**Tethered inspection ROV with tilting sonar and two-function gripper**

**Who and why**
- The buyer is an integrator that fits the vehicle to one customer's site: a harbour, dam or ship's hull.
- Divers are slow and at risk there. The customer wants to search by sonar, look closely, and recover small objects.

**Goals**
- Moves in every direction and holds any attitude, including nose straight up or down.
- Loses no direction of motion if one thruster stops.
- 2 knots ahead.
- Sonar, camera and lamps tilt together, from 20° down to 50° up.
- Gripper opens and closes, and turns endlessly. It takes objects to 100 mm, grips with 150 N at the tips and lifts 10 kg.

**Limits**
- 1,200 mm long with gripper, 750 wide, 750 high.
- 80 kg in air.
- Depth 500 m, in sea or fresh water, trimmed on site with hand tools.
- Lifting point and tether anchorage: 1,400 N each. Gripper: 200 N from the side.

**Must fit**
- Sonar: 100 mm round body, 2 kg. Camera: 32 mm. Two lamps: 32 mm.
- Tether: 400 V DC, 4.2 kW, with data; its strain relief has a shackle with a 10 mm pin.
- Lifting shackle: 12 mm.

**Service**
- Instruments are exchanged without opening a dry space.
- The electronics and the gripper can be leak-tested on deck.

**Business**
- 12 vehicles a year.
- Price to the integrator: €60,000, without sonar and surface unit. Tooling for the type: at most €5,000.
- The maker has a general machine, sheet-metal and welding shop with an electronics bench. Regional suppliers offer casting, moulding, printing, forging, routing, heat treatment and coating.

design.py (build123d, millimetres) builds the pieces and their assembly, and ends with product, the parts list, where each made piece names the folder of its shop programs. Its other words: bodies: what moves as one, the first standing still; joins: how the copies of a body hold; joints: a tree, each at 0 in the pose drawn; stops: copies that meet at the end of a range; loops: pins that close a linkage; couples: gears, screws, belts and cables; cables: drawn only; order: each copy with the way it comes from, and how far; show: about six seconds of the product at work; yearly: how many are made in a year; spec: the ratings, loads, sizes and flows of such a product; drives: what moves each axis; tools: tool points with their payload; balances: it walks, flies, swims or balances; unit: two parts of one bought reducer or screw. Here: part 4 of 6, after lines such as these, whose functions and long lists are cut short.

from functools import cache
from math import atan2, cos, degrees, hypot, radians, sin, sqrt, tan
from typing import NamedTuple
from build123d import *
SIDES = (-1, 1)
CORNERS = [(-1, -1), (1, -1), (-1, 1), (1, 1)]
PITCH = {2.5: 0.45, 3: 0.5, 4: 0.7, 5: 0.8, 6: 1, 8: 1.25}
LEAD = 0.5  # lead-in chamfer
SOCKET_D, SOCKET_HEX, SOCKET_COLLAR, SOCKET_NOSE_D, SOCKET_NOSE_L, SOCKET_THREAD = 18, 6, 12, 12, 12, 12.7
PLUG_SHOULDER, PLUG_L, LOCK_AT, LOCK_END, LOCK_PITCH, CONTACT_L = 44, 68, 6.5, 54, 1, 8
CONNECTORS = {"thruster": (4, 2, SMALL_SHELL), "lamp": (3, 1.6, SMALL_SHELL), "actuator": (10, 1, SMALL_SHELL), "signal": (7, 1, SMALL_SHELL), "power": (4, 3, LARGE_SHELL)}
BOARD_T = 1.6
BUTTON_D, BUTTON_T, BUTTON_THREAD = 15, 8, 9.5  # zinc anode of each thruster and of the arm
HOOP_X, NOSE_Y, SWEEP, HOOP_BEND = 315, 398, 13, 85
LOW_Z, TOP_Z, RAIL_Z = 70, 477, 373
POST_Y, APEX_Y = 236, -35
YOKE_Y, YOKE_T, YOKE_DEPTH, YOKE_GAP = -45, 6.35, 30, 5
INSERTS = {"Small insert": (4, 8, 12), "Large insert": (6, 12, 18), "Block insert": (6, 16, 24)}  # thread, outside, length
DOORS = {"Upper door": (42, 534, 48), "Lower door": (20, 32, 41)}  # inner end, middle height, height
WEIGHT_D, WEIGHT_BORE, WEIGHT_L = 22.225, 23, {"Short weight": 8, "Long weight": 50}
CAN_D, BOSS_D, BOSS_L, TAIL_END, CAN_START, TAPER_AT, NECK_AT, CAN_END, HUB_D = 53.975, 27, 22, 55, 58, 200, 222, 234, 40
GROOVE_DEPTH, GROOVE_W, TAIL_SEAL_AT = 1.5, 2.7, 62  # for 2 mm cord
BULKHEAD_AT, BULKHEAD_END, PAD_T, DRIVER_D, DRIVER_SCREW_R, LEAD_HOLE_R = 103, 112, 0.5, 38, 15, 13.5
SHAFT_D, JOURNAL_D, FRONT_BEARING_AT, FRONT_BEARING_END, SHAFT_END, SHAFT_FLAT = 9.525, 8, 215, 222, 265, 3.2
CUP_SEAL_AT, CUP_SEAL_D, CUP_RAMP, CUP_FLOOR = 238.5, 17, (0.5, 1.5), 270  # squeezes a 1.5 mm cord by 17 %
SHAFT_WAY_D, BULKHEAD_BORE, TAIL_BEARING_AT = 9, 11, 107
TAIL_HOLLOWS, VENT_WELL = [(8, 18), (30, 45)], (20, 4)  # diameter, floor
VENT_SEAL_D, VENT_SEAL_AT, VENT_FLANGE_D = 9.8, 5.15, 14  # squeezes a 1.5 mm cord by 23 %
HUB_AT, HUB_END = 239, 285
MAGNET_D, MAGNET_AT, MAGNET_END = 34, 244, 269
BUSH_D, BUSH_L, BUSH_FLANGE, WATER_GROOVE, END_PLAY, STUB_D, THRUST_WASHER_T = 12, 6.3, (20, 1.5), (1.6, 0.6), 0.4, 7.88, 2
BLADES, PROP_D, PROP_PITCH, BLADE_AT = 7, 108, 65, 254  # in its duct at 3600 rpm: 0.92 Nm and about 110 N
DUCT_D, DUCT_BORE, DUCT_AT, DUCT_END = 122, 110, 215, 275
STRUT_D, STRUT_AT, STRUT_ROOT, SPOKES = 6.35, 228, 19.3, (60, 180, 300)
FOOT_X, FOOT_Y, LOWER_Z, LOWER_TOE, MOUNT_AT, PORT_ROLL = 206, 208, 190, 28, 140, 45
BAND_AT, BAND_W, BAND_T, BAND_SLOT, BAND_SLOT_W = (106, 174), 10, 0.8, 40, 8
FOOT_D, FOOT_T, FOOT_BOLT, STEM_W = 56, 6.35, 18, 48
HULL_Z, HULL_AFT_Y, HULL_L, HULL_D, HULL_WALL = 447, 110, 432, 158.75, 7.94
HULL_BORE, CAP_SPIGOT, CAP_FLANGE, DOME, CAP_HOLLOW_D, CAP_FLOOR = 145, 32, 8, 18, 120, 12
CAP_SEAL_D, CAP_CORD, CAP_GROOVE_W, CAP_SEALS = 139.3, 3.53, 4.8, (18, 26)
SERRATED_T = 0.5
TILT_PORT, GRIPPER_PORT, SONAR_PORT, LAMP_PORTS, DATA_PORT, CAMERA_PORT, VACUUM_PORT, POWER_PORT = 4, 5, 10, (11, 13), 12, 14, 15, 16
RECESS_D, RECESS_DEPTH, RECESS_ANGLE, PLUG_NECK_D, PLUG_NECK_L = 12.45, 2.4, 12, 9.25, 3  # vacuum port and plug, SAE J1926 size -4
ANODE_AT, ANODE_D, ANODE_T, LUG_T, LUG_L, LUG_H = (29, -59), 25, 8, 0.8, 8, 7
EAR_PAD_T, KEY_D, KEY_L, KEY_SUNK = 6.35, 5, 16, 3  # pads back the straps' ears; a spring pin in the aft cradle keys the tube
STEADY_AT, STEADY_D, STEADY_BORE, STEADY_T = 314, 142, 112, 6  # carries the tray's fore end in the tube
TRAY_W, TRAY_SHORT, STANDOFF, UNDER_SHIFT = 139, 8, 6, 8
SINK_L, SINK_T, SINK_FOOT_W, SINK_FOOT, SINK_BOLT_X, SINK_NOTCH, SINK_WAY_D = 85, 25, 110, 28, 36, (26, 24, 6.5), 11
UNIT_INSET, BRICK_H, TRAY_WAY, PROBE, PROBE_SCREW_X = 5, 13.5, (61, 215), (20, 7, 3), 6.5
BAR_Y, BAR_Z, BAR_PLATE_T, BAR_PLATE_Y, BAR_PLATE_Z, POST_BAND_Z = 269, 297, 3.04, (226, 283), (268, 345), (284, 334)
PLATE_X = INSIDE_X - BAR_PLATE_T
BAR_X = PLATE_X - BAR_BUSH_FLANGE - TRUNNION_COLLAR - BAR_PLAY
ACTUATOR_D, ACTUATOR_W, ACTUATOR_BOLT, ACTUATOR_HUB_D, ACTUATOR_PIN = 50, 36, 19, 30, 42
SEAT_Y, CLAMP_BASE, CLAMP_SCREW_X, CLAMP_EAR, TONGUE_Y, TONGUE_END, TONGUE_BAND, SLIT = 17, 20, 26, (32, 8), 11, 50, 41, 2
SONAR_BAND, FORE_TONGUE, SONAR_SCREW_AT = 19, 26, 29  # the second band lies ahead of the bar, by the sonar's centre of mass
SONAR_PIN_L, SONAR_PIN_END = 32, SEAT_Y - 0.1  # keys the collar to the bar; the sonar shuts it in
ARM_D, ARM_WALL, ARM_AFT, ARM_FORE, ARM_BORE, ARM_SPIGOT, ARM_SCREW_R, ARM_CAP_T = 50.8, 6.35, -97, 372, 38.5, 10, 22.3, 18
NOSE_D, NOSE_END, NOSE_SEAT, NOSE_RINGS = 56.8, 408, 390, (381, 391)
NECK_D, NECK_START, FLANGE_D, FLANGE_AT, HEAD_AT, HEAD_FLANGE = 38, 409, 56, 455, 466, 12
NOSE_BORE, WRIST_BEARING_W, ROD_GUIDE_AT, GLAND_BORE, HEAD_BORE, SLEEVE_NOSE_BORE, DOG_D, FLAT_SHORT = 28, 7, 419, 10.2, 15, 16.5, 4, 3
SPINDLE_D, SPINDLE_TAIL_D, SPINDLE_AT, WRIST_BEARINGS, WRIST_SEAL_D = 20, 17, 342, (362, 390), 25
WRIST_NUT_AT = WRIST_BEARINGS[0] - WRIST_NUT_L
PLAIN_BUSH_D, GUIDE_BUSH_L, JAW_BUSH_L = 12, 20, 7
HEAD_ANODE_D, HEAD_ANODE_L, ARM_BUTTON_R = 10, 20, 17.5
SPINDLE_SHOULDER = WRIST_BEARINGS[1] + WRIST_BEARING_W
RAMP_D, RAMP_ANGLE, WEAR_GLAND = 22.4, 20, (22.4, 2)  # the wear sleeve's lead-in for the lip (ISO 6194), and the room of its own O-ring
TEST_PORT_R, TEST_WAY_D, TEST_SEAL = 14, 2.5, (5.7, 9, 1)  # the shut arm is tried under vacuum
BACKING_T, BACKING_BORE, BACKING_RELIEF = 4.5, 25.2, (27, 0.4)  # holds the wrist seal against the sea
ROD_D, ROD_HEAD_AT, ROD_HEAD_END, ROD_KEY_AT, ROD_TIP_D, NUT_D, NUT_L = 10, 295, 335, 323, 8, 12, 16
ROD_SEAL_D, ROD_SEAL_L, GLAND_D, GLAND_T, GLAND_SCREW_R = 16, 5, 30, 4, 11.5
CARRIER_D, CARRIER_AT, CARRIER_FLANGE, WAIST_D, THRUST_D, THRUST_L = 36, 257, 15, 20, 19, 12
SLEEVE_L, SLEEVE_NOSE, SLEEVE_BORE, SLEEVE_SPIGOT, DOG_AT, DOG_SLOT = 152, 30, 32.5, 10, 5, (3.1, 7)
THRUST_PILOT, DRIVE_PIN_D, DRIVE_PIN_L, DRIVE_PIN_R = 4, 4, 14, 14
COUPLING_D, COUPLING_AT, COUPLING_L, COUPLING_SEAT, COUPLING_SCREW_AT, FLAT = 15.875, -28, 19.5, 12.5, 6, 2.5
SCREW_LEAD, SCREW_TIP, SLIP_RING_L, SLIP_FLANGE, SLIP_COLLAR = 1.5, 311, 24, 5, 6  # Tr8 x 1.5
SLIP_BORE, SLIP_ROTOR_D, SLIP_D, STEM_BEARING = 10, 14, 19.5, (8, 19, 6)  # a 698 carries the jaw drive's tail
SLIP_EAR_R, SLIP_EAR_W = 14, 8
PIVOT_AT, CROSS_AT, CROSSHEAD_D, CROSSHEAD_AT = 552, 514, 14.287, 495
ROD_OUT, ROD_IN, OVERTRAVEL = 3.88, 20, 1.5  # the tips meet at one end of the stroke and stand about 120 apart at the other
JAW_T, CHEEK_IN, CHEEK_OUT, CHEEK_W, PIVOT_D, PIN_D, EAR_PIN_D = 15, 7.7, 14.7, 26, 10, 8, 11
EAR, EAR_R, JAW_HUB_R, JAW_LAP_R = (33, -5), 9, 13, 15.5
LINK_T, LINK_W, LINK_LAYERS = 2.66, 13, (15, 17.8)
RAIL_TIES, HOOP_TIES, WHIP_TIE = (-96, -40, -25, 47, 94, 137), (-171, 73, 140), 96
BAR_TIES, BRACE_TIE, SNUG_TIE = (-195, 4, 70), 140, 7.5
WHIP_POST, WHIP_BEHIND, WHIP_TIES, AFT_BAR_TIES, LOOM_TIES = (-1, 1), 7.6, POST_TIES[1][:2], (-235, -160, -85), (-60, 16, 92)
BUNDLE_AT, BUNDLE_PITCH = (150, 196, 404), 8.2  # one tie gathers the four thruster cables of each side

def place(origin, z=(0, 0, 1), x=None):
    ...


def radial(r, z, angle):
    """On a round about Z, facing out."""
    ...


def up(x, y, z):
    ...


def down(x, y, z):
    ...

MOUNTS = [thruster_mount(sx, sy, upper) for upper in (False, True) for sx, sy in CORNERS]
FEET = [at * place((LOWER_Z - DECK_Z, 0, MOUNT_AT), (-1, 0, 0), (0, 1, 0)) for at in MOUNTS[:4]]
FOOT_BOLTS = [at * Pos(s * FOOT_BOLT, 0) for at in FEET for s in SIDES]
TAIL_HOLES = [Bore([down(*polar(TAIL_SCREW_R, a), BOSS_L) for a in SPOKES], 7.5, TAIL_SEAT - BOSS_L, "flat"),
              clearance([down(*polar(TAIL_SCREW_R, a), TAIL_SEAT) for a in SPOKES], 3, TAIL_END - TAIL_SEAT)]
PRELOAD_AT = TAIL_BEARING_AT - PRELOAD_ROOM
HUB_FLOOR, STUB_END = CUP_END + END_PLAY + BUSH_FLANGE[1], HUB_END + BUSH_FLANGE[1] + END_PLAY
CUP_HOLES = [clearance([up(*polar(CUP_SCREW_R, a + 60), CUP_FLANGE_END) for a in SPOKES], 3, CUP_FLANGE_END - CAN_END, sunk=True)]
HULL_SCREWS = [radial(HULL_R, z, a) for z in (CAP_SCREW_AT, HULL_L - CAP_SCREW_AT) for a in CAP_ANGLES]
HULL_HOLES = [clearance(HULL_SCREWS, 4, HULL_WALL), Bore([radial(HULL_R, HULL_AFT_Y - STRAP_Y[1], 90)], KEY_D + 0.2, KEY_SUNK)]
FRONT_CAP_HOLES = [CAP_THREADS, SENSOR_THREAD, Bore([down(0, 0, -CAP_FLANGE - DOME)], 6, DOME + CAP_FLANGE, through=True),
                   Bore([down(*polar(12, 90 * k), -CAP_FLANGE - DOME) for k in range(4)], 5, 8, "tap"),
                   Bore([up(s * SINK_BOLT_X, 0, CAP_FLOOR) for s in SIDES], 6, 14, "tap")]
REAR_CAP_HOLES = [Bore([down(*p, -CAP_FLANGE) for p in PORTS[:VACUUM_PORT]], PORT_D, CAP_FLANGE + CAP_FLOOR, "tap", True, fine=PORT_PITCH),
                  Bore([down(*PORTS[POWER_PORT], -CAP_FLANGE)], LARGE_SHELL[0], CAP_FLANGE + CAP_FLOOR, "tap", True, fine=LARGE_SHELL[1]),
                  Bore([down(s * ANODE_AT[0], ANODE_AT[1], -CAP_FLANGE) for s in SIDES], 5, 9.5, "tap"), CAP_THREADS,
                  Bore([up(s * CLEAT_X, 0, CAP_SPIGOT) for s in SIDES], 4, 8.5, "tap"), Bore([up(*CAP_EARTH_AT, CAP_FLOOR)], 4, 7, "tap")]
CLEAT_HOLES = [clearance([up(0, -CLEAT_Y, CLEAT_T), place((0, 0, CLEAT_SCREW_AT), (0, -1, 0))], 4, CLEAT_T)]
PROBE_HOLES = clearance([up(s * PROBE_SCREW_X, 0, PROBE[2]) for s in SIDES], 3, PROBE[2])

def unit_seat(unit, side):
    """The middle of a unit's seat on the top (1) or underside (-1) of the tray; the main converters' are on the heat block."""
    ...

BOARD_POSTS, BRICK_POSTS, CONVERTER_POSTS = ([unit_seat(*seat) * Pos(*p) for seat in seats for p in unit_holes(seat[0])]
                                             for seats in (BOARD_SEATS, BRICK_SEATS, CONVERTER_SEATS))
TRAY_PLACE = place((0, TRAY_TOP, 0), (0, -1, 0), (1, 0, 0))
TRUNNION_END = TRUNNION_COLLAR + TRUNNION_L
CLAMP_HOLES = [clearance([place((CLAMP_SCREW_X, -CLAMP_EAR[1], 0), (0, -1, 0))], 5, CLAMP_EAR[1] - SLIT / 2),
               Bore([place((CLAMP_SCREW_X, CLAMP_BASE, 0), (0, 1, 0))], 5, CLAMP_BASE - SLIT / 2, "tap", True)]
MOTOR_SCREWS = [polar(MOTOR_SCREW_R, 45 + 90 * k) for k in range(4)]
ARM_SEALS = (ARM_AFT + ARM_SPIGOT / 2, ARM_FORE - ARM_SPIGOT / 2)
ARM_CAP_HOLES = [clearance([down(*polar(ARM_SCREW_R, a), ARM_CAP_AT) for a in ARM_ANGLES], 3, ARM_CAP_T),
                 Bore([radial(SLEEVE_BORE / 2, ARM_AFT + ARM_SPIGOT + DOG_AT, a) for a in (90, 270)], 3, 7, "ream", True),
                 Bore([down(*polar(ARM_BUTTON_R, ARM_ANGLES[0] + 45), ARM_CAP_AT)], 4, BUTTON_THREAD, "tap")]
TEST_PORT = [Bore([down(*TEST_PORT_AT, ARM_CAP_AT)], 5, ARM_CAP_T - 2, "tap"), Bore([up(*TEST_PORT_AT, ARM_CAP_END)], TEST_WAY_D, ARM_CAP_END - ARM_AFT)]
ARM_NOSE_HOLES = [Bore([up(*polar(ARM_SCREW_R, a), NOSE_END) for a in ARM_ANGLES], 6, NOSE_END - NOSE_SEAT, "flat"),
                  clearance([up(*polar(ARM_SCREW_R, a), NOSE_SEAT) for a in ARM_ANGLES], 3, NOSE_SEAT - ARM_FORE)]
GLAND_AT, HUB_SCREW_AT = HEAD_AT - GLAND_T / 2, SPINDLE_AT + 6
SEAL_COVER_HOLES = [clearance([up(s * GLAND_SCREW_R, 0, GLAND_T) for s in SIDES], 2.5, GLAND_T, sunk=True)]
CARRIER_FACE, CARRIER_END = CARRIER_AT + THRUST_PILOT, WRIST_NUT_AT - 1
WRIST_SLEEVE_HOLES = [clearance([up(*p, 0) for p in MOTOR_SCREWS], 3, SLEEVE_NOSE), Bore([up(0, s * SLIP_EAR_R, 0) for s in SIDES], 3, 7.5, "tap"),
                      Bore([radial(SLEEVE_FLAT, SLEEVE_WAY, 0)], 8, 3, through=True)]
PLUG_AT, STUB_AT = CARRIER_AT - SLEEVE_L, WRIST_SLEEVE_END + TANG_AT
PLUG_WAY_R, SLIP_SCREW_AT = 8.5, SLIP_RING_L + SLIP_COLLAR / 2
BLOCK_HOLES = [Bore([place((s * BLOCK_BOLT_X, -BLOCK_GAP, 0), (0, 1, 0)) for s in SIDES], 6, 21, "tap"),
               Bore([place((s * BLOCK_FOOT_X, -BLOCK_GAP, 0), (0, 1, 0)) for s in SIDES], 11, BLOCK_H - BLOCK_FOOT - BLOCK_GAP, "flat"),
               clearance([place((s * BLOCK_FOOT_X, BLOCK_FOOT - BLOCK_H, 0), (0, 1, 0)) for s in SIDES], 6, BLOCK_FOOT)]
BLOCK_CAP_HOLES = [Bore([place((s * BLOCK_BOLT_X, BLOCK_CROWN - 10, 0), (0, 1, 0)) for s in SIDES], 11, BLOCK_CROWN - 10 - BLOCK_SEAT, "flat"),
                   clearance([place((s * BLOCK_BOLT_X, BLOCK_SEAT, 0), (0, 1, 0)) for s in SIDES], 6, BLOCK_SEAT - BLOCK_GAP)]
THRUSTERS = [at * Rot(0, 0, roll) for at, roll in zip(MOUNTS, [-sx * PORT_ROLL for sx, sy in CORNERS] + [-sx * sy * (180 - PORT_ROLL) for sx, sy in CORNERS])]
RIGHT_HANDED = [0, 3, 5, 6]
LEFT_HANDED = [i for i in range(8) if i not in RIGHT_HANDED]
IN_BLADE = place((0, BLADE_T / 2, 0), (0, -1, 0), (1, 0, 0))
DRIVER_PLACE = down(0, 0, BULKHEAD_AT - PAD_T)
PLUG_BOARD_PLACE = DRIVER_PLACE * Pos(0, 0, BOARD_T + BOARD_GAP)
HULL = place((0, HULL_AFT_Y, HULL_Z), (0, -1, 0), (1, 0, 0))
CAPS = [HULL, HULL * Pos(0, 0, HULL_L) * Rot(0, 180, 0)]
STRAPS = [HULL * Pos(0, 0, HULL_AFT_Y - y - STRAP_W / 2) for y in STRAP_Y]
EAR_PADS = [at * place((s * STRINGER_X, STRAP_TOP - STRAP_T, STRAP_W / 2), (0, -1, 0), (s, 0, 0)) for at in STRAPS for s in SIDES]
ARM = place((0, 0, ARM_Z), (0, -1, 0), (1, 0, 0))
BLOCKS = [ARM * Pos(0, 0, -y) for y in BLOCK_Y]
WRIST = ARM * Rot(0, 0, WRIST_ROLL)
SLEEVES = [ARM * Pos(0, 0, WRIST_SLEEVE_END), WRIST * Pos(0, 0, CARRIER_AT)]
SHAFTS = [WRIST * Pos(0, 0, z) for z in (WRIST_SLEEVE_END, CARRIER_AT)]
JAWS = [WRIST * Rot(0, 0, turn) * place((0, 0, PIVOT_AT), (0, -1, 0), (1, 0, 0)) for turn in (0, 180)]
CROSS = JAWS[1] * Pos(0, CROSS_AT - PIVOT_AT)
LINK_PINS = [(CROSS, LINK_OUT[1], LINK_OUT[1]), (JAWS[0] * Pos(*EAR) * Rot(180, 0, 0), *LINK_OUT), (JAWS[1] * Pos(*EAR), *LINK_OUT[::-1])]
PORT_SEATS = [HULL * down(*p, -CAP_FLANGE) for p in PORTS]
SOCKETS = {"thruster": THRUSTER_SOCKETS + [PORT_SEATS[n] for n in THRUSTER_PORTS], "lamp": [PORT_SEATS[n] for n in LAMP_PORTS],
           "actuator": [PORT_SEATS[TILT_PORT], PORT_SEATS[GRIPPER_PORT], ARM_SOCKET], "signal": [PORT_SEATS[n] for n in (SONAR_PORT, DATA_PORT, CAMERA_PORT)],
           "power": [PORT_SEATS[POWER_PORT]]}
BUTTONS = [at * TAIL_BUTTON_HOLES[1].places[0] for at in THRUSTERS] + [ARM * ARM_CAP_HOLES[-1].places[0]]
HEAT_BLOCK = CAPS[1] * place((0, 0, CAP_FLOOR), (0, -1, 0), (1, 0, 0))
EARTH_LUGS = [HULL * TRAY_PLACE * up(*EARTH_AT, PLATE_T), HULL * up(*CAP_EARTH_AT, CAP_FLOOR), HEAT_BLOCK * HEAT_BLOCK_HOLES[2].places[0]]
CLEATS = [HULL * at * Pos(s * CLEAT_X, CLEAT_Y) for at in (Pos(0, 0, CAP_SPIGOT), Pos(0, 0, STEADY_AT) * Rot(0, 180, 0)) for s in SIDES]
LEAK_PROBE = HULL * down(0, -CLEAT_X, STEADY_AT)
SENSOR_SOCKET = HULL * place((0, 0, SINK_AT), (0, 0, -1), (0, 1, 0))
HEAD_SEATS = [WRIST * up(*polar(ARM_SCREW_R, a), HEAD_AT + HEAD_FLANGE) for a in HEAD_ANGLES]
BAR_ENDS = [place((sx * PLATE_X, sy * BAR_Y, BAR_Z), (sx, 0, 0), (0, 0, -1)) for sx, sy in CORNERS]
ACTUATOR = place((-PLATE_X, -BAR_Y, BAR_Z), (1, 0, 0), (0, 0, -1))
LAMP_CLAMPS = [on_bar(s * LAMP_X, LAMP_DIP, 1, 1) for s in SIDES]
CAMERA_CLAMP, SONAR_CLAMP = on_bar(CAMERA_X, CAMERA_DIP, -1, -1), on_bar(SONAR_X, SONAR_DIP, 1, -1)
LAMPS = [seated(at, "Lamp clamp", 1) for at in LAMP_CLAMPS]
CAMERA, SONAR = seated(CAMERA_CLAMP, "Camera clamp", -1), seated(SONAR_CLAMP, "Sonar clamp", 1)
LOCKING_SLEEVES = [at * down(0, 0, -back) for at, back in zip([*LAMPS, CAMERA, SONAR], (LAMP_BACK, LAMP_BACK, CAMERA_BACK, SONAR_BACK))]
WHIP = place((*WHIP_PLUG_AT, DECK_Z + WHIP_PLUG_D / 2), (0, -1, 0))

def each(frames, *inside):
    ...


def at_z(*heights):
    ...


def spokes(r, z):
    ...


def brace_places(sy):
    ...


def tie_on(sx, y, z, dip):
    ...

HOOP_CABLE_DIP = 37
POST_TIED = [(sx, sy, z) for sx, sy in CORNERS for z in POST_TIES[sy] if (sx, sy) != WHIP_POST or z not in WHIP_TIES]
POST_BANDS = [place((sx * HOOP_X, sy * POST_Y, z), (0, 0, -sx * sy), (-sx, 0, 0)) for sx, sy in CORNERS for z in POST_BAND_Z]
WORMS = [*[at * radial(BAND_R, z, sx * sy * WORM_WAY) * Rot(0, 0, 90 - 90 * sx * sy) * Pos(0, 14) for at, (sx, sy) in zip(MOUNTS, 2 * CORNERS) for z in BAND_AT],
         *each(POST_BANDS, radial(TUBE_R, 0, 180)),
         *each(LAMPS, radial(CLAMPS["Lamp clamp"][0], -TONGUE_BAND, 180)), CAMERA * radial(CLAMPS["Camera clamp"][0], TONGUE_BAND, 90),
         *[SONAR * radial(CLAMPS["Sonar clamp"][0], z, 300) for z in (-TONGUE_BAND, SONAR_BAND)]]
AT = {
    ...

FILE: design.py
    "Pedestal foot": FEET,
    "Pedestal blade": each(MOUNTS[:4], IN_BLADE),
    "Foot washer": each(FOOT_BOLTS, *at_z(FOOT_T)),
    "Foot screw": each(FOOT_BOLTS, *at_z(FOOT_T + 1.6)),
    "Thruster saddle": each(MOUNTS, *at_z(MOUNT_AT)),
    "Band liner": each(MOUNTS, *at_z(*BAND_AT)),
    "Thruster band": each(MOUNTS, *at_z(*BAND_AT)),
    "Motor can": THRUSTERS,
    "Stator": THRUSTERS,
    "Rotor": THRUSTERS,
    "Motor shaft": THRUSTERS,
    "Bearing shim": each(THRUSTERS, *at_z(FRONT_BEARING_END)),
    "Fixed bearing outer": each(THRUSTERS, *at_z(FRONT_BEARING_AT)),
    "Fixed bearing inner": each(THRUSTERS, *at_z(FRONT_BEARING_AT)),
    "Tail bearing outer": each(THRUSTERS, *at_z(TAIL_BEARING_AT)),
    "Tail bearing inner": each(THRUSTERS, *at_z(TAIL_BEARING_AT)),
    "Bearing plate": THRUSTERS,
    "Preload washer": each(THRUSTERS, *at_z(PRELOAD_AT)),
    "Driver pad": each(THRUSTERS, down(0, 0, BULKHEAD_AT)),
    "Driver board": each(THRUSTERS, DRIVER_PLACE),
    "Board spacer": each(THRUSTERS, *[DRIVER_PLACE * Pos(0, s * DRIVER_SCREW_R, BOARD_T) for s in SIDES]),
    "Plug board": each(THRUSTERS, PLUG_BOARD_PLACE),
    "Driver screw": each(THRUSTERS, *[PLUG_BOARD_PLACE * Pos(0, s * DRIVER_SCREW_R, BOARD_T) for s in SIDES]),
    "Tail ring": each(THRUSTERS, *at_z(TAIL_END)),
    "Tail seal": each(THRUSTERS, *at_z(TAIL_SEAL_AT)),
    "Tail cap": THRUSTERS,
    "Tail screw": each(THRUSTERS, *TAIL_HOLES[1].places),
    "Vent plug": THRUSTERS,
    "Vent seal": each(THRUSTERS, *at_z((VENT_WELL[1] + VENT_SEAL_AT) / 2)),
    "Inner magnet": THRUSTERS,
    "Magnet screw": each(THRUSTERS, *at_z(MAGNET_END)),
    "Cup seal": each(THRUSTERS, *at_z(CUP_SEAL_AT)),
    "Barrier cup": THRUSTERS,
    "Cup screw": each(THRUSTERS, *CUP_HOLES[0].places),
    "Outer magnet": THRUSTERS,
    "Right propeller": [THRUSTERS[i] for i in RIGHT_HANDED],
    "Left propeller": [THRUSTERS[i] for i in LEFT_HANDED],
    "Propeller bush": each(THRUSTERS, down(0, 0, HUB_FLOOR), up(0, 0, HUB_END)),
    "Hub bush": THRUSTERS,
    "Propeller washer": each(THRUSTERS, *at_z(STUB_END)),
    "Propeller screw": each(THRUSTERS, *at_z(STUB_END + THRUST_WASHER_T)),
    "Duct strut": each(THRUSTERS, *spokes(STRUT_ROOT, STRUT_AT)),
    "Duct": THRUSTERS,
    "Duct screw": each(THRUSTERS, *spokes(DUCT_D / 2, STRUT_AT)),
    "Button anode": BUTTONS,
    "Button anode screw": each(BUTTONS, *at_z(BUTTON_T)),
    "Bulkhead socket": SOCKETS["thruster"],
    "Cable plug": SOCKETS["thruster"],
    "Lamp socket": SOCKETS["lamp"],
    "Lamp plug": SOCKETS["lamp"],
    "Actuator socket": SOCKETS["actuator"],
    "Actuator plug": SOCKETS["actuator"],
    "Signal socket": SOCKETS["signal"],
    "Signal plug": SOCKETS["signal"],
    "Power socket": SOCKETS["power"],
    "Power plug": SOCKETS["power"],
    "Plug sleeve": [at for service in ("thruster", "lamp", "actuator", "signal") for at in SOCKETS[service]],
    "Power sleeve": SOCKETS["power"],
    "Housing tube": [HULL],
    "Rear cap": CAPS[:1],
    "Front cap": CAPS[1:],
    "Cap seal": each(CAPS, *at_z(*CAP_SEALS)),
    "Cap washer": each([HULL], *HULL_SCREWS),
    "Cap screw": each([HULL * at for at in HULL_SCREWS], *at_z(SERRATED_T)),
    "Depth sensor": [CAPS[1] * Pos(0, 0, CAP_FLOOR)],
    "Sensor plug": [SENSOR_SOCKET],
    "Sensor socket": [SENSOR_SOCKET],
    "Vacuum plug": [PORT_SEATS[VACUUM_PORT]],
    "Vacuum seal": [PORT_SEATS[VACUUM_PORT] * Pos(0, 0, -RECESS_DEPTH / 2)],
    "Anode": each([HULL], *REAR_CAP_HOLES[2].places),
    "Anode screw": each([HULL * at for at in REAR_CAP_HOLES[2].places], *at_z(ANODE_T)),
    "Tray cleat": CLEATS,
    "Cleat screw": [cleat * at for at in CLEAT_HOLES[0].places for cleat in CLEATS],
    "Tray": [HULL * TRAY_PLACE],
    "Earth lug": EARTH_LUGS,
    "Earth screw": each(EARTH_LUGS, *at_z(LUG_T)),
    "Tray steady": [HULL * Pos(0, 0, STEADY_AT)],
    "Leak probe": [LEAK_PROBE],
    "Probe screw": each([LEAK_PROBE], *PROBE_HOLES.places),
    "Heat block": [HEAT_BLOCK],
    "Heat block screw": [CAPS[1] * at * Pos(0, 0, SINK_FOOT) for at in FRONT_CAP_HOLES[-1].places],
    "Main converter": [HULL * unit_seat("Main converter", s) for s in (1, -1)],
    "Service converter": [HULL * unit_seat("Service converter", 1)],
    "Multiplexer": [HULL * unit_seat("Multiplexer", -1)],
    "Supply fuse": [HULL * unit_seat("Supply fuse", -1)],
    "Brick screw": each([HULL * at for at in CONVERTER_POSTS + BRICK_POSTS], *at_z(BRICK_H)),
    "Standoff": each([HULL], *BOARD_POSTS),
    "Fuse board": [HULL * unit_seat("Fuse board", s) * Pos(0, 0, STANDOFF) for s in (1, -1)],
    "Control board": [HULL * unit_seat("Control board", 1) * Pos(0, 0, STANDOFF)],
    "Board screw": each([HULL * at for at in BOARD_POSTS], *at_z(STANDOFF + BOARD_T)),
    "Housing cradle": STRAPS,
    "Housing key": [HULL * HULL_HOLES[1].places[0] * Pos(0, 0, LEAD - KEY_SUNK)],
    "Strap liner": STRAPS,
    "Housing strap": STRAPS,
    "Ear pad": EAR_PADS,
    "Strap screw": each(EAR_PADS, *at_z(EAR_PAD_T)),
    "Cross bar": [Pos(0, s * BAR_Y, BAR_Z) for s in SIDES],
    "Trunnion": each(BAR_ENDS, *at_z(BAR_X - PLATE_X)),
    "Bar bush": BAR_ENDS,
    "Bar plate": [place((sx * (PLATE_X + BAR_PLATE_T / 2) - sy * BAR_PLATE_T / 2, 0, 0), (sy, 0, 0), (0, sy, 0)) for sx, sy in CORNERS],
    "Bar washer": each(BAR_ENDS, *at_z(BAR_X - PLATE_X + TRUNNION_END)),
    "Bar screw": each(BAR_ENDS, *at_z(BAR_X - PLATE_X + TRUNNION_END + 2)),
    "Post band": POST_BANDS,
    "Tilt actuator": [ACTUATOR],
    "Tilt hub": [ACTUATOR],
    "Tilt pin": [ACTUATOR * radial(-ACTUATOR_HUB_D / 2, ACTUATOR_PIN, 0)],
    "Actuator screw": [ACTUATOR * down(s * ACTUATOR_BOLT, 0, -BAR_PLATE_T) for s in SIDES],
    "Lamp clamp": LAMP_CLAMPS,
    "Camera clamp": [CAMERA_CLAMP],
    "Sonar clamp": [SONAR_CLAMP],
    "Sonar pin": [SONAR_CLAMP * place((0, SONAR_PIN_END - SONAR_PIN_L, 0), (0, 1, 0))],
    "Clamp screw": each([*LAMP_CLAMPS, CAMERA_CLAMP, SONAR_CLAMP], *CLAMP_HOLES[0].places),
    "Lamp": LAMPS,
    "Lamp window": LAMPS,
    "Camera": [CAMERA],
    "Sonar": [SONAR],
    "Locking sleeve": LOCKING_SLEEVES,
    "Lamp band": each(LAMPS, *at_z(-TONGUE_BAND)),
    "Camera band": each([CAMERA], *at_z(TONGUE_BAND)),
    "Sonar band": each([SONAR], *at_z(-TONGUE_BAND, SONAR_BAND)),
    "Band worm": each(WORMS, *at_z(BAND_T)),
    "Arm block": BLOCKS,
    "Arm block cap": BLOCKS,
    "Block screw": each(BLOCKS, *BLOCK_HOLES[-1].places),
    "Block cap screw": each(BLOCKS, *BLOCK_CAP_HOLES[-1].places),
    "Arm tube": [ARM],
    "Arm cap": [ARM],
    "Test port seal": each([ARM], *TEST_PORT[0].places),
    "Test port screw": [ARM * TEST_PORT[0].places[0] * Pos(0, 0, TEST_SEAL[2])],
    "Arm nose": [ARM],
    "Arm seal": each([ARM], *at_z(*ARM_SEALS)),
    "Arm screw": each([ARM], *ARM_CAP_HOLES[0].places, *ARM_NOSE_HOLES[1].places),
    "Wrist bearing outer": each([ARM], *at_z(*WRIST_BEARINGS)),
    "Wrist bearing inner": each([ARM], *at_z(*WRIST_BEARINGS)),
    "Seal backing": [ARM * Pos(0, 0, SPINDLE_SHOULDER)],
    "Wrist seal": [ARM * Pos(0, 0, SPINDLE_SHOULDER + BACKING_T)],
    "Neck": [WRIST],
    "Wear sleeve": [WRIST],
    "Wear sleeve seal": [WRIST * Pos(0, 0, NECK_START - WEAR_GLAND[1] / 2)],
    "Guide bush": each([WRIST], *at_z(ROD_GUIDE_AT, ROD_GUIDE_AT + GUIDE_BUSH_L)),
    "Wrist nut": [WRIST * Pos(0, 0, WRIST_NUT_AT)],
    "Carrier": [WRIST],
    "Hub screw": [WRIST * radial(SPINDLE_TAIL_D / 2 - 0.02 + 9, HUB_SCREW_AT, a) for a in (0, 180)],
    "Wrist sleeve": SLEEVES[:1],
    "Sleeve washer": [ARM * Pos(0, 0, ARM_AFT + ARM_SPIGOT) * Rot(0, 0, 60)],
    "Stem bearing outer": [SLEEVES[0] * Pos(0, 0, -STEM_BEARING[2])],
    "Stem bearing inner": [SLEEVES[0] * Pos(0, 0, -STEM_BEARING[2])],
    "Jaw sleeve": SLEEVES[1:],
    "Drive pin": [WRIST * Pos(0, s * DRIVE_PIN_R, CARRIER_FACE - DRIVE_PIN_L / 2) for s in SIDES],
    "Sleeve pin": [at * radial(CARRIER_D / 2 - 8, z + DOG_AT, a) for at, z in ((ARM, ARM_AFT + ARM_SPIGOT), (WRIST, PLUG_AT)) for a in (90, 270)],
    "Wrist gearmotor": [SLEEVES[0] * Pos(0, 0, -SLEEVE_NOSE)],
    "Wrist motor shaft": [SHAFTS[0] * Pos(0, 0, -SLEEVE_NOSE)],
    "Jaw gearmotor": [SLEEVES[1] * Pos(0, 0, -SLEEVE_NOSE)],
    "Jaw motor shaft": [SHAFTS[1] * Pos(0, 0, -SLEEVE_NOSE)],
    "Wrist motor screw": each(SLEEVES[:1], *WRIST_SLEEVE_HOLES[0].places),
    "Jaw motor screw": [SLEEVES[1] * Pos(*p, CARRIER_FLANGE) for p in MOTOR_SCREWS],
    "Coupling": each(SHAFTS, *at_z(COUPLING_AT)),
    "Coupling screw": each(SHAFTS, radial(FLAT + 5, COUPLING_AT + COUPLING_SCREW_AT, 0)),
    "Slip ring": SLEEVES[:1],
    "Slip ring rotor": SHAFTS[:1],
    "Slip ring screw": [SHAFTS[0] * radial(SLIP_BORE / 2 - 0.02 + 5, SLIP_SCREW_AT, 180)],
    "Flange washer": [SLEEVES[0] * Pos(0, s * SLIP_EAR_R, SLIP_FLANGE) for s in SIDES],
    "Flange screw": [SLEEVES[0] * Pos(0, s * SLIP_EAR_R, SLIP_FLANGE + 0.5) for s in SIDES],
    "Drive plug": [WRIST],
    "Thrust bearing outer": SHAFTS[1:],
    "Thrust bearing inner": SHAFTS[1:],
    "Lead screw": [WRIST],
    "Bearing nut": SHAFTS[1:],
    "Lead nut": [WRIST * Pos(0, 0, ROD_HEAD_AT)],
    "Push rod": [WRIST],
    "Rod key": [WRIST * radial(4.4, ROD_KEY_AT, 0)],
    "Rod seal": [WRIST * Pos(0, 0, GLAND_AT - ROD_SEAL_L)],
    "Seal cover": [WRIST * Pos(0, 0, GLAND_AT)],
    "Seal cover screw": each([WRIST * Pos(0, 0, GLAND_AT)], *SEAL_COVER_HOLES[0].places),
    "Head": [WRIST],
    "Head screw": HEAD_SEATS[1:],
    "Head anode": HEAD_SEATS[:1],
    "Head anode screw": each(HEAD_SEATS[:1], *at_z(HEAD_ANODE_L)),
    "Crosshead": [WRIST],
    "Crosshead pin": [WRIST * radial(-7, CROSSHEAD_AT + 5, 0)],
    "Jaw": JAWS,
    "Jaw bush": each(JAWS, down(0, 0, JAW_BUSH_L - JAW_T / 2)),
    "Jaw cord": JAWS[1:],
    "Pivot sleeve": JAWS[1:],
    "Pivot washer": each(JAWS[1:], up(0, 0, CHEEK_OUT), down(0, 0, -CHEEK_OUT)),
    "Pivot screw": [JAWS[1] * up(0, 0, CHEEK_OUT + 1.6)],
    "Pivot nut": [JAWS[1] * down(0, 0, -CHEEK_OUT - 1.6)],
    "Cross sleeve": [CROSS],
    "Ear sleeve": each(JAWS, Pos(*EAR)),

    "Jaw link": each(JAWS, *[place((0, CROSS_AT - PIVOT_AT, z), x=(EAR[0], PIVOT_AT + EAR[1] - CROSS_AT, 0)) for z in (-LINK_LAYERS[0] - LINK_T, LINK_LAYERS[1])]),
    "Link washer": [at * seat for at, over, under in LINK_PINS for seat in (up(0, 0, over), down(0, 0, -under))],
    "Link screw": [at * up(0, 0, over + 1) for at, over, under in LINK_PINS],
    "Link nut": [at * down(0, 0, -under - 1) for at, over, under in LINK_PINS],
    "Whip boot": [WHIP],
    "Whip plug": [WHIP],
    "Post tie": [place((sx * HOOP_X, sy * POST_Y, z), x=(-sx, 0, 0)) for sx, sy, z in POST_TIED],
    "Hoop tie": [tie_on(s, y, TOP_Z, HOOP_CABLE_DIP) for s in SIDES for y in HOOP_TIES],
    "Rail tie": [tie_on(s, y, RAIL_Z, 0) for s in SIDES for y in RAIL_TIES] + [tie_on(-1, WHIP_TIE, LOW_Z, -25)],
    "Bar tie": [place((x, -BAR_Y, BAR_Z), (1, 0, 0), (0, 1, 0)) for x in BAR_TIES] + [brace_places(-1)[0] * place((BRACE_TIE, 0, 0), (1, 0, 0), (0, -1, 0))],
    "Whip tie": [Pos(-HOOP_X, POST_Y, z) for z in WHIP_TIES],
    "Aft bar tie": [place((x, BAR_Y, BAR_Z), (1, 0, 0), (0, -1, 0)) for x in AFT_BAR_TIES],
    "Loom tie": [place((0, y, HULL_Z), (0, -1, 0), (0, 0, -1)) for y in LOOM_TIES],
    "Bundle tie": [place((s * BUNDLE_AT[0], *BUNDLE_AT[1:]), (1, 0, 0), (0, 1, 0)) for s in SIDES],
}


# Materials and bought parts

STEEL, ALUMINIUM, SHEET_ALUMINIUM, ACETAL = "stainless steel 316", "aluminium 6061-T6", "aluminium 5052-H32", "acetal (POM)"
POLISHED, STAINLESS, BRONZE = (STEEL, "chrome"), (STEEL, "stainless steel"), ("phosphor bronze", "bronze")
ANODISED, BARE, BLACK_SHEET = (ALUMINIUM, "black anodised"), (ALUMINIUM, "aluminium"), (SHEET_ALUMINIUM, "black anodised")
BLACK_ACETAL, PROPELLER, BOARD = (ACETAL, "black plastic"), ("PA12", "#5a1428 plastic"), ("FR4", "green plastic")
PHENOLIC = ("phenolic laminate", "#4a3220 plastic")
TEMPERED = ("alloy steel 42CrMo4", "blackened steel")  # bought quenched and tempered; used only in the dry
# In this grade the floats' 45.7 litres weigh 16.5 kg, and the vehicle 72.3 kg with its cables. It displaces 70.8 litres, which leaves 0.2 kg of lift in the sea;
# its centres of mass and buoyancy lie 10 apart, and without the 1.7 kg of trim weights it is neutral in fresh water.
FOAM_GRADE = "rigid closed-cell subsea PVC foam HCP 90, 360 kg/m3, crushes at 9 MPa, for 500 m"
FOAM = ("foam", "#f2c200 paint")
MOTOR = "frameless brushless motor 38 x 100 with Hall sensors and winding thermistor, 48 V 475 W"
MAGNETS = "permanent magnet coupling 1.6 Nm, neodymium on steel, sealed"
HOSE_CLAMP = "worm-drive hose clamp W5, cut to length"
LAMP = "subsea LED lamp 24 V 30 W, 500 m"
TILT_DRIVE = "hollow-shaft worm actuator 24 V 30 W 15 Nm, oil-filled, with potentiometer and limit switches"
WRIST_MOTOR = "DC motor 32 mm 24 V 20 W with planetary gearhead 531:1 and encoder"
JAW_MOTOR = "DC motor 32 mm 24 V 60 W with planetary gearhead 33:1 and encoder"
WRIST_BEARING = "angular contact ball bearing 71804 AC, 20 x 32 x 7"  # back to back; the sea pushes the neck in with 2.5 kN
SLIP_RING = "through-bore slip ring 10 mm, 6 ways 5 A"
THRUST = "double-direction thrust ball bearing ZKLN0619"
LEAD_SCREW = "lead screw Tr8x1.5 with collar, machined end and bronze nut"
WHIP_PLUG = "tether connector 600 V 25 A, male, with pilot contact and pressure cap"


def made(name, material, finish, *threads):
    return {"folder": name.lower().replace(" ", "_"), "material": material, "finish": finish, **({"threads": list(threads)} if threads else {})}


def flotation(name):
    return {**made(name, *FOAM), "grade": FOAM_GRADE}


def thread(male, d, start, end, pitch=None):
    return {"male": male, "d": d, "pitch": pitch or PITCH[d], "from": start, "to": end}


def unit(name, finish, grams, material, *threads):
    return {"bought": name, "finish": finish, "grams": grams, "material": material, **({"threads": list(threads)} if threads else {})}


def a4(name):
    return {"bought": name, "finish": "stainless steel", "material": STEEL}


def spring_pin(size, grams):
    return unit(f"slotted spring pin ISO 8752 {size}", "stainless steel", grams, "stainless spring steel 301")


def o_ring(size):
    return {"bought": f"ORING {size}", "material": "rubber NBR"}


def insert(name, grams):
    d, _, long = INSERTS[name]
    return unit(f"bond-in threaded insert M{d}, {long} long", "stainless steel", grams, STEEL, thread(False, d, (0, 0, 0), (0, 0, -long)))


def bought_socket(service, rating, grams):
    ways, _, (port, pitch, _, collar, _) = CONNECTORS[service]
    return unit(f"wet-mate bulkhead connector, {ways} ways, keyed, with face O-ring, {rating}", "black rubber", grams, STEEL,
                thread(True, port, (0, 0, 0), (0, 0, -SOCKET_THREAD), pitch), thread(True, collar, (0, 0, SOCKET_HEX), (0, 0, SOCKET_COLLAR), LOCK_PITCH))


def bought_plug(service, rating, grams):
    return unit(f"wet-mate cable plug, {CONNECTORS[service][0]} ways, keyed, moulded on, {rating}", "black plastic", grams, "TPU")


def bought_sleeve(shell, grams):
    return unit(f"locking sleeve M{shell[3]} x 1 for a wet-mate plug", "black plastic", grams, ACETAL,
                thread(False, shell[3], (0, 0, LOCK_AT), (0, 0, SOCKET_COLLAR + 3), LOCK_PITCH))


def nose_thread(back):
    return thread(True, SOCKET_NOSE_D, (0, 0, -back), (0, 0, -back - SOCKET_NOSE_L), LOCK_PITCH)


def wave_washer(size, grams):
    return {**unit(f"wave spring washer {size}", "stainless steel", grams, "stainless spring steel 301"), "flexible": True}


def band(finish, grams):
    return {**unit(HOSE_CLAMP, finish, grams, STEEL), "flexible": True}


TIE = unit("cable tie 4 x 150", "black plastic", 1, "PA6")
MOTOR_THREADS = [thread(False, 3, (*p, 0), (*p, -7)) for p in MOTOR_SCREWS]


def c(name, *numbers):
    """Names of copies: those numbered, or all."""
    return [f"{name}-{n}" for n in numbers or range(1, len(AT[name]) + 1)]


def nth(name, group, size):
    """The copies in one of several like groups, counted from 0."""
    return c(name, *range(group * size + 1, (group + 1) * size + 1))


def point(frame, *p):
    return [round(v, 3) for v in (frame * Pos(*p)).position]


def way(frame, *v):
    return [round(k, 6) for k in (frame * Pos(*v)).position - frame.position]


def propeller(i):
    return f"Right propeller-{RIGHT_HANDED.index(i) + 1}" if i in RIGHT_HANDED else f"Left propeller-{LEFT_HANDED.index(i) + 1}"


# Bodies and joints

THRUSTER_NAMES = [f"{level} {'fore' if sy < 0 else 'aft'} {'starboard' if sx < 0 else 'port'} propeller" for level in ("lower", "upper") for sx, sy in CORNERS]
ROTATING = ["Motor shaft", "Rotor", "Fixed bearing inner", "Tail bearing inner", "Inner magnet", "Magnet screw", "Outer magnet", "Hub bush"]
AHEAD, ACROSS = way(ARM, 0, 0, 1), way(WRIST, 0, 1, 0)
BODIES = {
    "frame": ["Hoop half-1"],
    **{name: [propeller(i), *nth("Propeller bush", i, 2), *(f"{piece}-{i + 1}" for piece in ROTATING)] for i, name in enumerate(THRUSTER_NAMES)},
    "tilt bar": c("Cross bar", 1) + c("Trunnion", 1, 2) + c("Bar washer", 1, 2) + c("Bar screw", 1, 2) + nth("Bar tie", 0, 3) + c("Band worm")[24:] + [
        copy for piece in ("Tilt hub", "Tilt pin", "Lamp clamp", "Camera clamp", "Sonar clamp", "Clamp screw", "Lamp", "Lamp window", "Camera", "Sonar",
                           "Sonar pin", "Locking sleeve", "Lamp band", "Camera band", "Sonar band") for copy in c(piece)],
    "wrist": c("Jaw sleeve") + c("Sleeve pin", 3, 4) + c("Coupling", 1) + c("Coupling screw", 1) + c("Slip ring screw") + [
        copy for piece in ("Neck", "Wrist bearing inner", "Carrier", "Hub screw", "Wrist motor shaft", "Jaw gearmotor", "Jaw motor screw", "Slip ring rotor",
                           "Drive plug", "Thrust bearing outer", "Rod seal", "Seal cover", "Seal cover screw", "Head", "Head screw", "Pivot sleeve",
                           "Pivot washer", "Pivot screw", "Pivot nut", "Guide bush", "Wrist nut", "Stem bearing inner", "Head anode", "Head anode screw",
                           "Drive pin", "Wear sleeve", "Wear sleeve seal") for copy in c(piece)],
    "lead screw": ["Lead screw-1", "Thrust bearing inner-1", "Bearing nut-1", "Jaw motor shaft-1", "Coupling-2", "Coupling screw-2"],
    "push rod": ["Push rod-1", "Lead nut-1", "Rod key-1", "Crosshead-1", "Crosshead pin-1", "Cross sleeve-1", "Link screw-1", "Link nut-1", *c("Link washer", 1, 2)],
    "port jaw": ["Jaw-1", "Jaw bush-1", "Ear sleeve-1", "Link screw-2", "Link nut-2", *c("Link washer", 3, 4)],
    "starboard jaw": ["Jaw-2", "Jaw bush-2", "Jaw cord-1", "Ear sleeve-2", "Link screw-3", "Link nut-3", *c("Link washer", 5, 6)],
    "port links": c("Jaw link", 1, 2),
    "starboard links": c("Jaw link", 3, 4),
}


def hinge(name, on, at, axis, **more):
    return {"name": name, "type": "hinge", "on": on, "moves": name, "at": at, "axis": axis, **more}


JOINTS = [
    *[hinge(name, "frame", point(at, 0, 0, BLADE_AT), way(at, 0, 0, 1)) for name, at in zip(THRUSTER_NAMES, THRUSTERS)],
    hinge("tilt bar", "frame", [0, -BAR_Y, BAR_Z], [-1, 0, 0], range=[-25, 60]),  # set by the limit switches; beyond, the sonar meets the gripper's clamp or the housing
    hinge("wrist", "frame", point(ARM, 0, 0, NOSE_SEAT), AHEAD),
    {"name": "grip", "type": "slide", "on": "wrist", "moves": "push rod", "at": point(ARM, 0, 0, FLANGE_AT), "axis": AHEAD, "range": [-ROD_IN, ROD_OUT]},
    hinge("lead screw", "wrist", point(ARM, 0, 0, CARRIER_AT), AHEAD),
    *[hinge(f"{side} jaw", "wrist", point(ARM, 0, 0, PIVOT_AT), ACROSS) for side in ("port", "starboard")],
    *[hinge(f"{side} links", "push rod", point(ARM, 0, 0, CROSS_AT), ACROSS) for side in ("port", "starboard")],
]


def joined(how, *pairs):
    return [[a, b, how] for first, second in pairs for a in ([first] if isinstance(first, str) else first) for b in ([second] if isinstance(second, str) else second)]


def hoop(level, y):
    return f"Hoop half-{2 * level + (1 if y > 0 else 2)}"


# All welds are TIG. A bearing plate is held by removable retaining compound, and is drawn by its two threads.
JOINS = joined("weld", ("Hoop half-1", "Hoop half-2"), ("Hoop half-3", "Hoop half-4"), (c("Stringer"), [*c("Hoop half", 3, 4), "Lifting yoke-1"]),
               ("Lifting yoke-1", hoop(1, YOKE_Y)), ("Tether eye-1", hoop(1, NOSE_Y)),
               ("Beacon guard-1", "Beacon ring-1"), ("Cross bar-1", c("Trunnion", 1, 2)), ("Cross bar-2", c("Trunnion", 3, 4)))
for i, (sx, sy) in enumerate(CORNERS):
    n, side = i + 1, 1 + (sx > 0)
    JOINS += joined("weld", (f"Post-{n}", [hoop(0, sy), hoop(1, sy), f"Side rail-{side}"]), (f"Slab tab-{n}", hoop(0, sy)),
                    (f"{'Fore' if sy < 0 else 'Aft'} brace-{side}", [f"Post-{n}", f"Side rail-{side}", hoop(1, sy)]),
                    ([f"Slab tab-{n + 4}", f"Thruster hanger-{n}"], hoop(1, sy)), (f"Pedestal blade-{n}", f"Pedestal foot-{n}"))
    JOINS += joined("press", (f"Bar bush-{n}", f"Bar plate-{n}"))
    JOINS += joined("clamp", (nth("Post band", i, 2), [f"Post-{n}", f"Bar plate-{n}"]))
for i in range(8):
    n = i + 1
    JOINS += joined("glue", (f"Stator-{n}", f"Motor can-{n}"), (f"Rotor-{n}", f"Motor shaft-{n}"), (f"Bearing plate-{n}", f"Motor can-{n}"),
                    (f"Outer magnet-{n}", propeller(i)), (nth("Band liner", i, 2), f"Motor can-{n}"))
    JOINS += joined("press", ([*nth("Propeller bush", i, 2), f"Hub bush-{n}"], propeller(i)), (f"Motor shaft-{n}", [f"Fixed bearing inner-{n}", f"Tail bearing inner-{n}"]))
    JOINS += joined("clamp", *[(strap, [liner, f"Thruster saddle-{n}", f"Pedestal blade-{n}" if i < 4 else f"Thruster hanger-{n - 4}"])
                               for strap, liner in zip(nth("Thruster band", i, 2), nth("Band liner", i, 2))])
JOINS += joined("glue", ("Bottom slab-1", [*nth("Slab spacer", 0, 4), *nth("Large insert", 0, 12), *nth("Large insert", 5, 4), *c("Block insert"),
                                           *c("Small insert", *range(9, 19)), *c("Side skid"), "Keel skid-1"]),
                ("Top slab-1", [*c("Slab spacer", *range(5, 13)), *c("Large insert", *range(13, 21)), *c("Small insert", *range(1, 9), *range(19, 23)), "Eye plate-1"]),
                ("Coupling-1", "Wrist motor shaft-1"), ("Coupling-2", "Jaw motor shaft-1"), ("Wear sleeve-1", "Neck-1"), *zip(c("Strap liner"), c("Housing strap")))
# Bearings, bushes, the wrist seal and spring pins are drawn at their fitted sizes; journals are k5
JOINS += joined("press", ("Tilt pin-1", ["Tilt hub-1", "Cross bar-1"]), ("Arm nose-1", [*c("Wrist bearing outer"), "Wrist seal-1"]), ("Neck-1", c("Wrist bearing inner")),
                (c("Sleeve pin", 1, 2), "Arm cap-1"), (c("Sleeve pin", 3, 4), ["Drive plug-1", "Jaw sleeve-1"]),
                ("Thrust bearing outer-1", "Carrier-1"), ("Thrust bearing inner-1", "Lead screw-1"), (c("Drive pin"), ["Carrier-1", "Jaw sleeve-1"]),
                ("Rod key-1", "Push rod-1"), ("Crosshead pin-1", ["Crosshead-1", "Push rod-1"]), *zip(c("Ear sleeve"), c("Jaw")), *zip(c("Jaw bush"), c("Jaw")),
                ("Neck-1", c("Guide bush")), ("Stem bearing outer-1", "Wrist sleeve-1"), ("Housing key-1", "Housing cradle-2"))
JOINS += joined("clamp", ("Cross bar-1", [*c("Lamp clamp"), "Camera clamp-1", "Sonar clamp-1"]), ("Arm tube-1", c("Arm block") + c("Arm block cap")),
                *[(f"{name} band-{n}", [f"{name}-{n}", f"{name} clamp-{n}"]) for name, n in (("Lamp", 1), ("Lamp", 2), ("Camera", 1))],
                (c("Sonar band"), ["Sonar-1", "Sonar clamp-1"]))
JOINS += joined("rests", ("Whip boot-1", "Bottom slab-1"))
JOINS += joined("tie", ("Jaw cord-1", "Jaw-2"), *zip(c("Post tie"), [f"Post-{CORNERS.index((sx, sy)) + 1}" for sx, sy, z in POST_TIED]),
                (c("Whip tie"), f"Post-{CORNERS.index(WHIP_POST) + 1}"), (c("Aft bar tie"), "Cross bar-2"), (c("Loom tie"), "Housing tube-1"),
                (nth("Bar tie", 0, 3), "Cross bar-1"), ("Bar tie-4", "Fore brace-1"), *zip(c("Hoop tie"), [hoop(1, y) for s in SIDES for y in HOOP_TIES]),
                *zip(c("Rail tie"), [rail for rail in c("Side rail") for y in RAIL_TIES] + [hoop(0, WHIP_TIE)]))


# Order of assembly. Every metal thread without a lock nut, the lead nut's too, goes together with medium thread locker.

X, Y, Z = Vector(1, 0, 0), Vector(0, 1, 0), Vector(0, 0, 1)


def put(copies, side=None, travel=40, frame=Pos()):
    step = {"put": [copies] if isinstance(copies, str) else copies}
    return step if side is None else {**step, "from": way(frame, *side), "travel": travel}


def drive(copies, travel=40):
    """Each copy goes in along its own axis; those that go the same way share a step."""
    ways = {}
    for copy in copies:
        piece, _, n = copy.rpartition("-")
        ways.setdefault(tuple(way(AT[piece][int(n) - 1], 0, 0, 1)), []).append(copy)
    return [{"put": names, "from": side, "travel": travel} for side, names in ways.items()]


def wrap(copies, how="opened"):
    return {"put": copies, "in_place": how}


def group(name, *steps):
    return {"group": name, "steps": list(steps)}


def thruster_steps(i):
    n, at = i + 1, THRUSTERS[i]

    def fit(pieces, side=None, travel=80):
        return put([p if p[0] == "@" or "-" in p else f"{p}-{n}" for p in pieces.split(", ")], side, travel, at)

    return [
        group(f"rotor {n}", fit("Motor shaft"), fit("Rotor", -Z), fit("Tail bearing outer, Tail bearing inner", -Z), fit("Fixed bearing outer, Fixed bearing inner", Z)),
        group(f"plate {n}", fit("Bearing plate"), fit("Preload washer", Z), fit("Driver pad", -Z)),
        group(f"driver {n}", fit("Driver board"), *drive(nth("Board spacer", i, 2)), fit("Plug board", -Z)),
        group(f"tail {n}", fit("Tail cap"), fit("Tail ring", Z), fit("Tail seal", Z), fit("Vent seal", -Z), fit("Vent plug", -Z)),
        group(f"propeller {n}", fit(propeller(i)), *drive(nth("Propeller bush", i, 2)), fit("Outer magnet", -Z), fit("Hub bush", -Z)),
        group(f"thruster {n}", fit("Motor can"), fit("Bearing shim", -Z, 170), fit("Stator", -Z, 170), fit(f"@rotor {n}", -Z, 220), fit(f"@plate {n}", -Z),
              fit(f"@driver {n}", -Z), *drive(nth("Driver screw", i, 2), 60), *drive(c("Bulkhead socket", n)), fit(f"@tail {n}", -Z), *drive(nth("Tail screw", i, 3), 70),
              *drive(c("Button anode", n)), *drive(c("Button anode screw", n)), fit("Cup seal", Z), fit("Inner magnet", Z), fit("Magnet screw", Z),
              fit("Barrier cup", Z), *drive(nth("Cup screw", i, 3), 50), *drive(nth("Duct strut", i, 3)), fit(f"@propeller {n}", Z),
              fit("Propeller washer", Z), fit("Propeller screw", Z), fit("Duct", Z), *drive(nth("Duct screw", i, 3))),
    ]


def door_steps(door, level):
    weights = [copy for name in WEIGHT_L for copy, at in zip(c(name), AT[name]) if round(at.position.Z) == DOORS[door][1]]
    return [*drive(nth("Small insert", level, 8) + nth("Large insert", 4 + level, 4)), *drive(weights, 70), *drive(c(door)),
            *drive(nth("Door hinge", level, 4)), *drive(nth("Door screw", level, 8) + nth("Hinge screw", level, 8) + nth("Latch screw", level, 4))]


def bar_end_steps(n):
    at = BAR_ENDS[n - 1]
    return [group(f"bar plate {n}", put(f"Bar plate-{n}"), put(f"Bar bush-{n}", -Z, 20, at)), put(f"@bar plate {n}", Z, 30, at),
            put(f"Bar washer-{n}", Z, 30, at), put(f"Bar screw-{n}", Z, 30, at)]


def plug_in(plug, at):
    """The housing's plugs come in through the stern, at the height of the side rails."""
    if any(at is seat for seat in PORT_SEATS):
        return {"put": [plug], "path": [[0, 80, 0], [0, 0, round(RAIL_Z - at.position.Z)], [0, 260, 0]]}
    return put(plug, Z, 18, at)


def arm(copies, side=None, travel=60):
    return put(copies, side, travel, WRIST)


CAGE_STEPS = [
    put("Hoop half-1"), put("Hoop half-2", -Y),
    *[step for n in (1, 2) for step in (
        group(f"side {n}", put(f"Side rail-{n}"), put(f"Post-{n}", -Y), put(f"Post-{n + 2}", Y), put([f"Fore brace-{n}", f"Aft brace-{n}"], Z, 140)), put(f"@side {n}", Z))],
    put("Hoop half-3", Z), put("Hoop half-4", Z), put(c("Slab tab"), Z, 30), put(c("Stringer"), Z), put("Lifting yoke-1", Z), put("Tether eye-1", -Z),
    *[put(f"Thruster hanger-{n + 1}", (Z - X).normalized(), 40, at) for n, at in enumerate(MOUNTS[4:])],
]
# The tube goes over the wired tray first. The tray's leads reach out of its mouth: earth, sensor and 400 V are joined to the heat block with the front cap
# 130 out, the 48 V cores with it 70 out, and their slack folds up inside as the cap goes home.
HOUSING_STEPS = [
    group("steady", put("Tray steady-1"), *drive([*c("Tray cleat", 3, 4), "Leak probe-1"]), *drive(c("Cleat screw", 3, 4) + c("Probe screw"))),
    group("vacuum plug", put("Vacuum plug-1"), put("Vacuum seal-1", -Y)),
    group("chassis", put("Rear cap-1"), put(c("Cap seal", 1, 2), -Y),
          *drive([*nth("Bulkhead socket", 1, 8), *c("Lamp socket"), *c("Actuator socket", 1, 2), *c("Signal socket"), "Power socket-1"]),
          *drive([*c("Tray cleat", 1, 2), "Earth lug-2"]), *drive([*c("Cleat screw", 1, 2), "Earth screw-2"]), put("Tray-1", -Y), put("@steady", -Y),
          *drive([*nth("Cleat screw", 1, 4), "Earth lug-1"]), *drive(["Earth screw-1"]), *drive(["Service converter-1", "Multiplexer-1", "Supply fuse-1"], 90),
          *drive(c("Brick screw")[8:], 90), *drive(c("Standoff"), 90), *drive([*c("Fuse board"), "Control board-1"], 90), *drive(c("Board screw"), 90),
          put("Housing tube-1", -Y, HULL_L)),
    group("front cap", put("Front cap-1"), put(c("Cap seal", 3, 4), Y), put("Depth sensor-1", Y), put("Heat block-1", Y), *drive(c("Heat block screw"), 110),
          *drive(c("Main converter") + c("Sensor socket")), *drive(nth("Brick screw", 0, 8)), *drive(c("Earth lug", 3)), *drive(c("Earth screw", 3) + c("Sensor plug"))),
    group("housing", put("@chassis"), put("@front cap", -Y, 130), *drive(c("Cap washer") + c("Anode")), *drive(c("Cap screw") + c("Anode screw")), put("@vacuum plug", Y)),
    group("aft cradle", put("Housing cradle-2"), *drive(c("Housing key"))), put("Housing cradle-1", Z, 80), put("@aft cradle", Z, 80),
    {"put": ["@housing"], "path": [[0, 0, -100], [0, -700, 0]]},
    *[step for n in (1, 2) for step in (group(f"strap {n}", put(f"Housing strap-{n}"), put(f"Strap liner-{n}", Z, 120)), put(f"@strap {n}", -Z, 130))],
    *drive(c("Ear pad")), *drive(c("Strap screw")),
]
SLAB_STEPS = [
    group("guard", put("Beacon ring-1"), put("Beacon guard-1", Z)),
    group("top slab", put("Top slab-1"), *drive(c("Slab spacer", *range(5, 13)) + nth("Large insert", 3, 4) + c("Small insert", *range(19, 23))),
          *door_steps("Upper door", 0), put(["Top cover-1", "Beacon-1", "Eye plate-1"], Z), put("@guard", Z, 60), *drive(c("Cover screw") + c("Ring screw"))),
    put("@top slab", Z, 180), *drive(c("Slab washer", *range(5, 13))), *drive(c("Slab screw", *range(5, 13))),
    *[group(f"pedestal {n}", put(f"Pedestal foot-{n}"), put(f"Pedestal blade-{n}", Z)) for n in range(1, 5)],
    group("bottom slab", put("Bottom slab-1"), *drive(nth("Slab spacer", 0, 4) + nth("Large insert", 0, 12) + c("Block insert") + c("Small insert", 17, 18)),
          *door_steps("Lower door", 1), put([*c("Side skid"), "Keel skid-1"], -Z, 60), *drive(c("Keel screw")),
          *[put(f"@pedestal {n}", Z) for n in range(1, 5)], *drive(c("Foot washer")), *drive(c("Foot screw"))),
    put("@bottom slab", -Z, 160), *drive(nth("Slab washer", 0, 4)), *drive(nth("Slab screw", 0, 4)),
    put(["Starboard float-1", "Port float-1"], Z, 120), *drive(c("Float washer")), *drive(c("Float screw"), 70), put(c("Arm block"), Z, 70),
    *drive(c("Block screw"), 90),
]
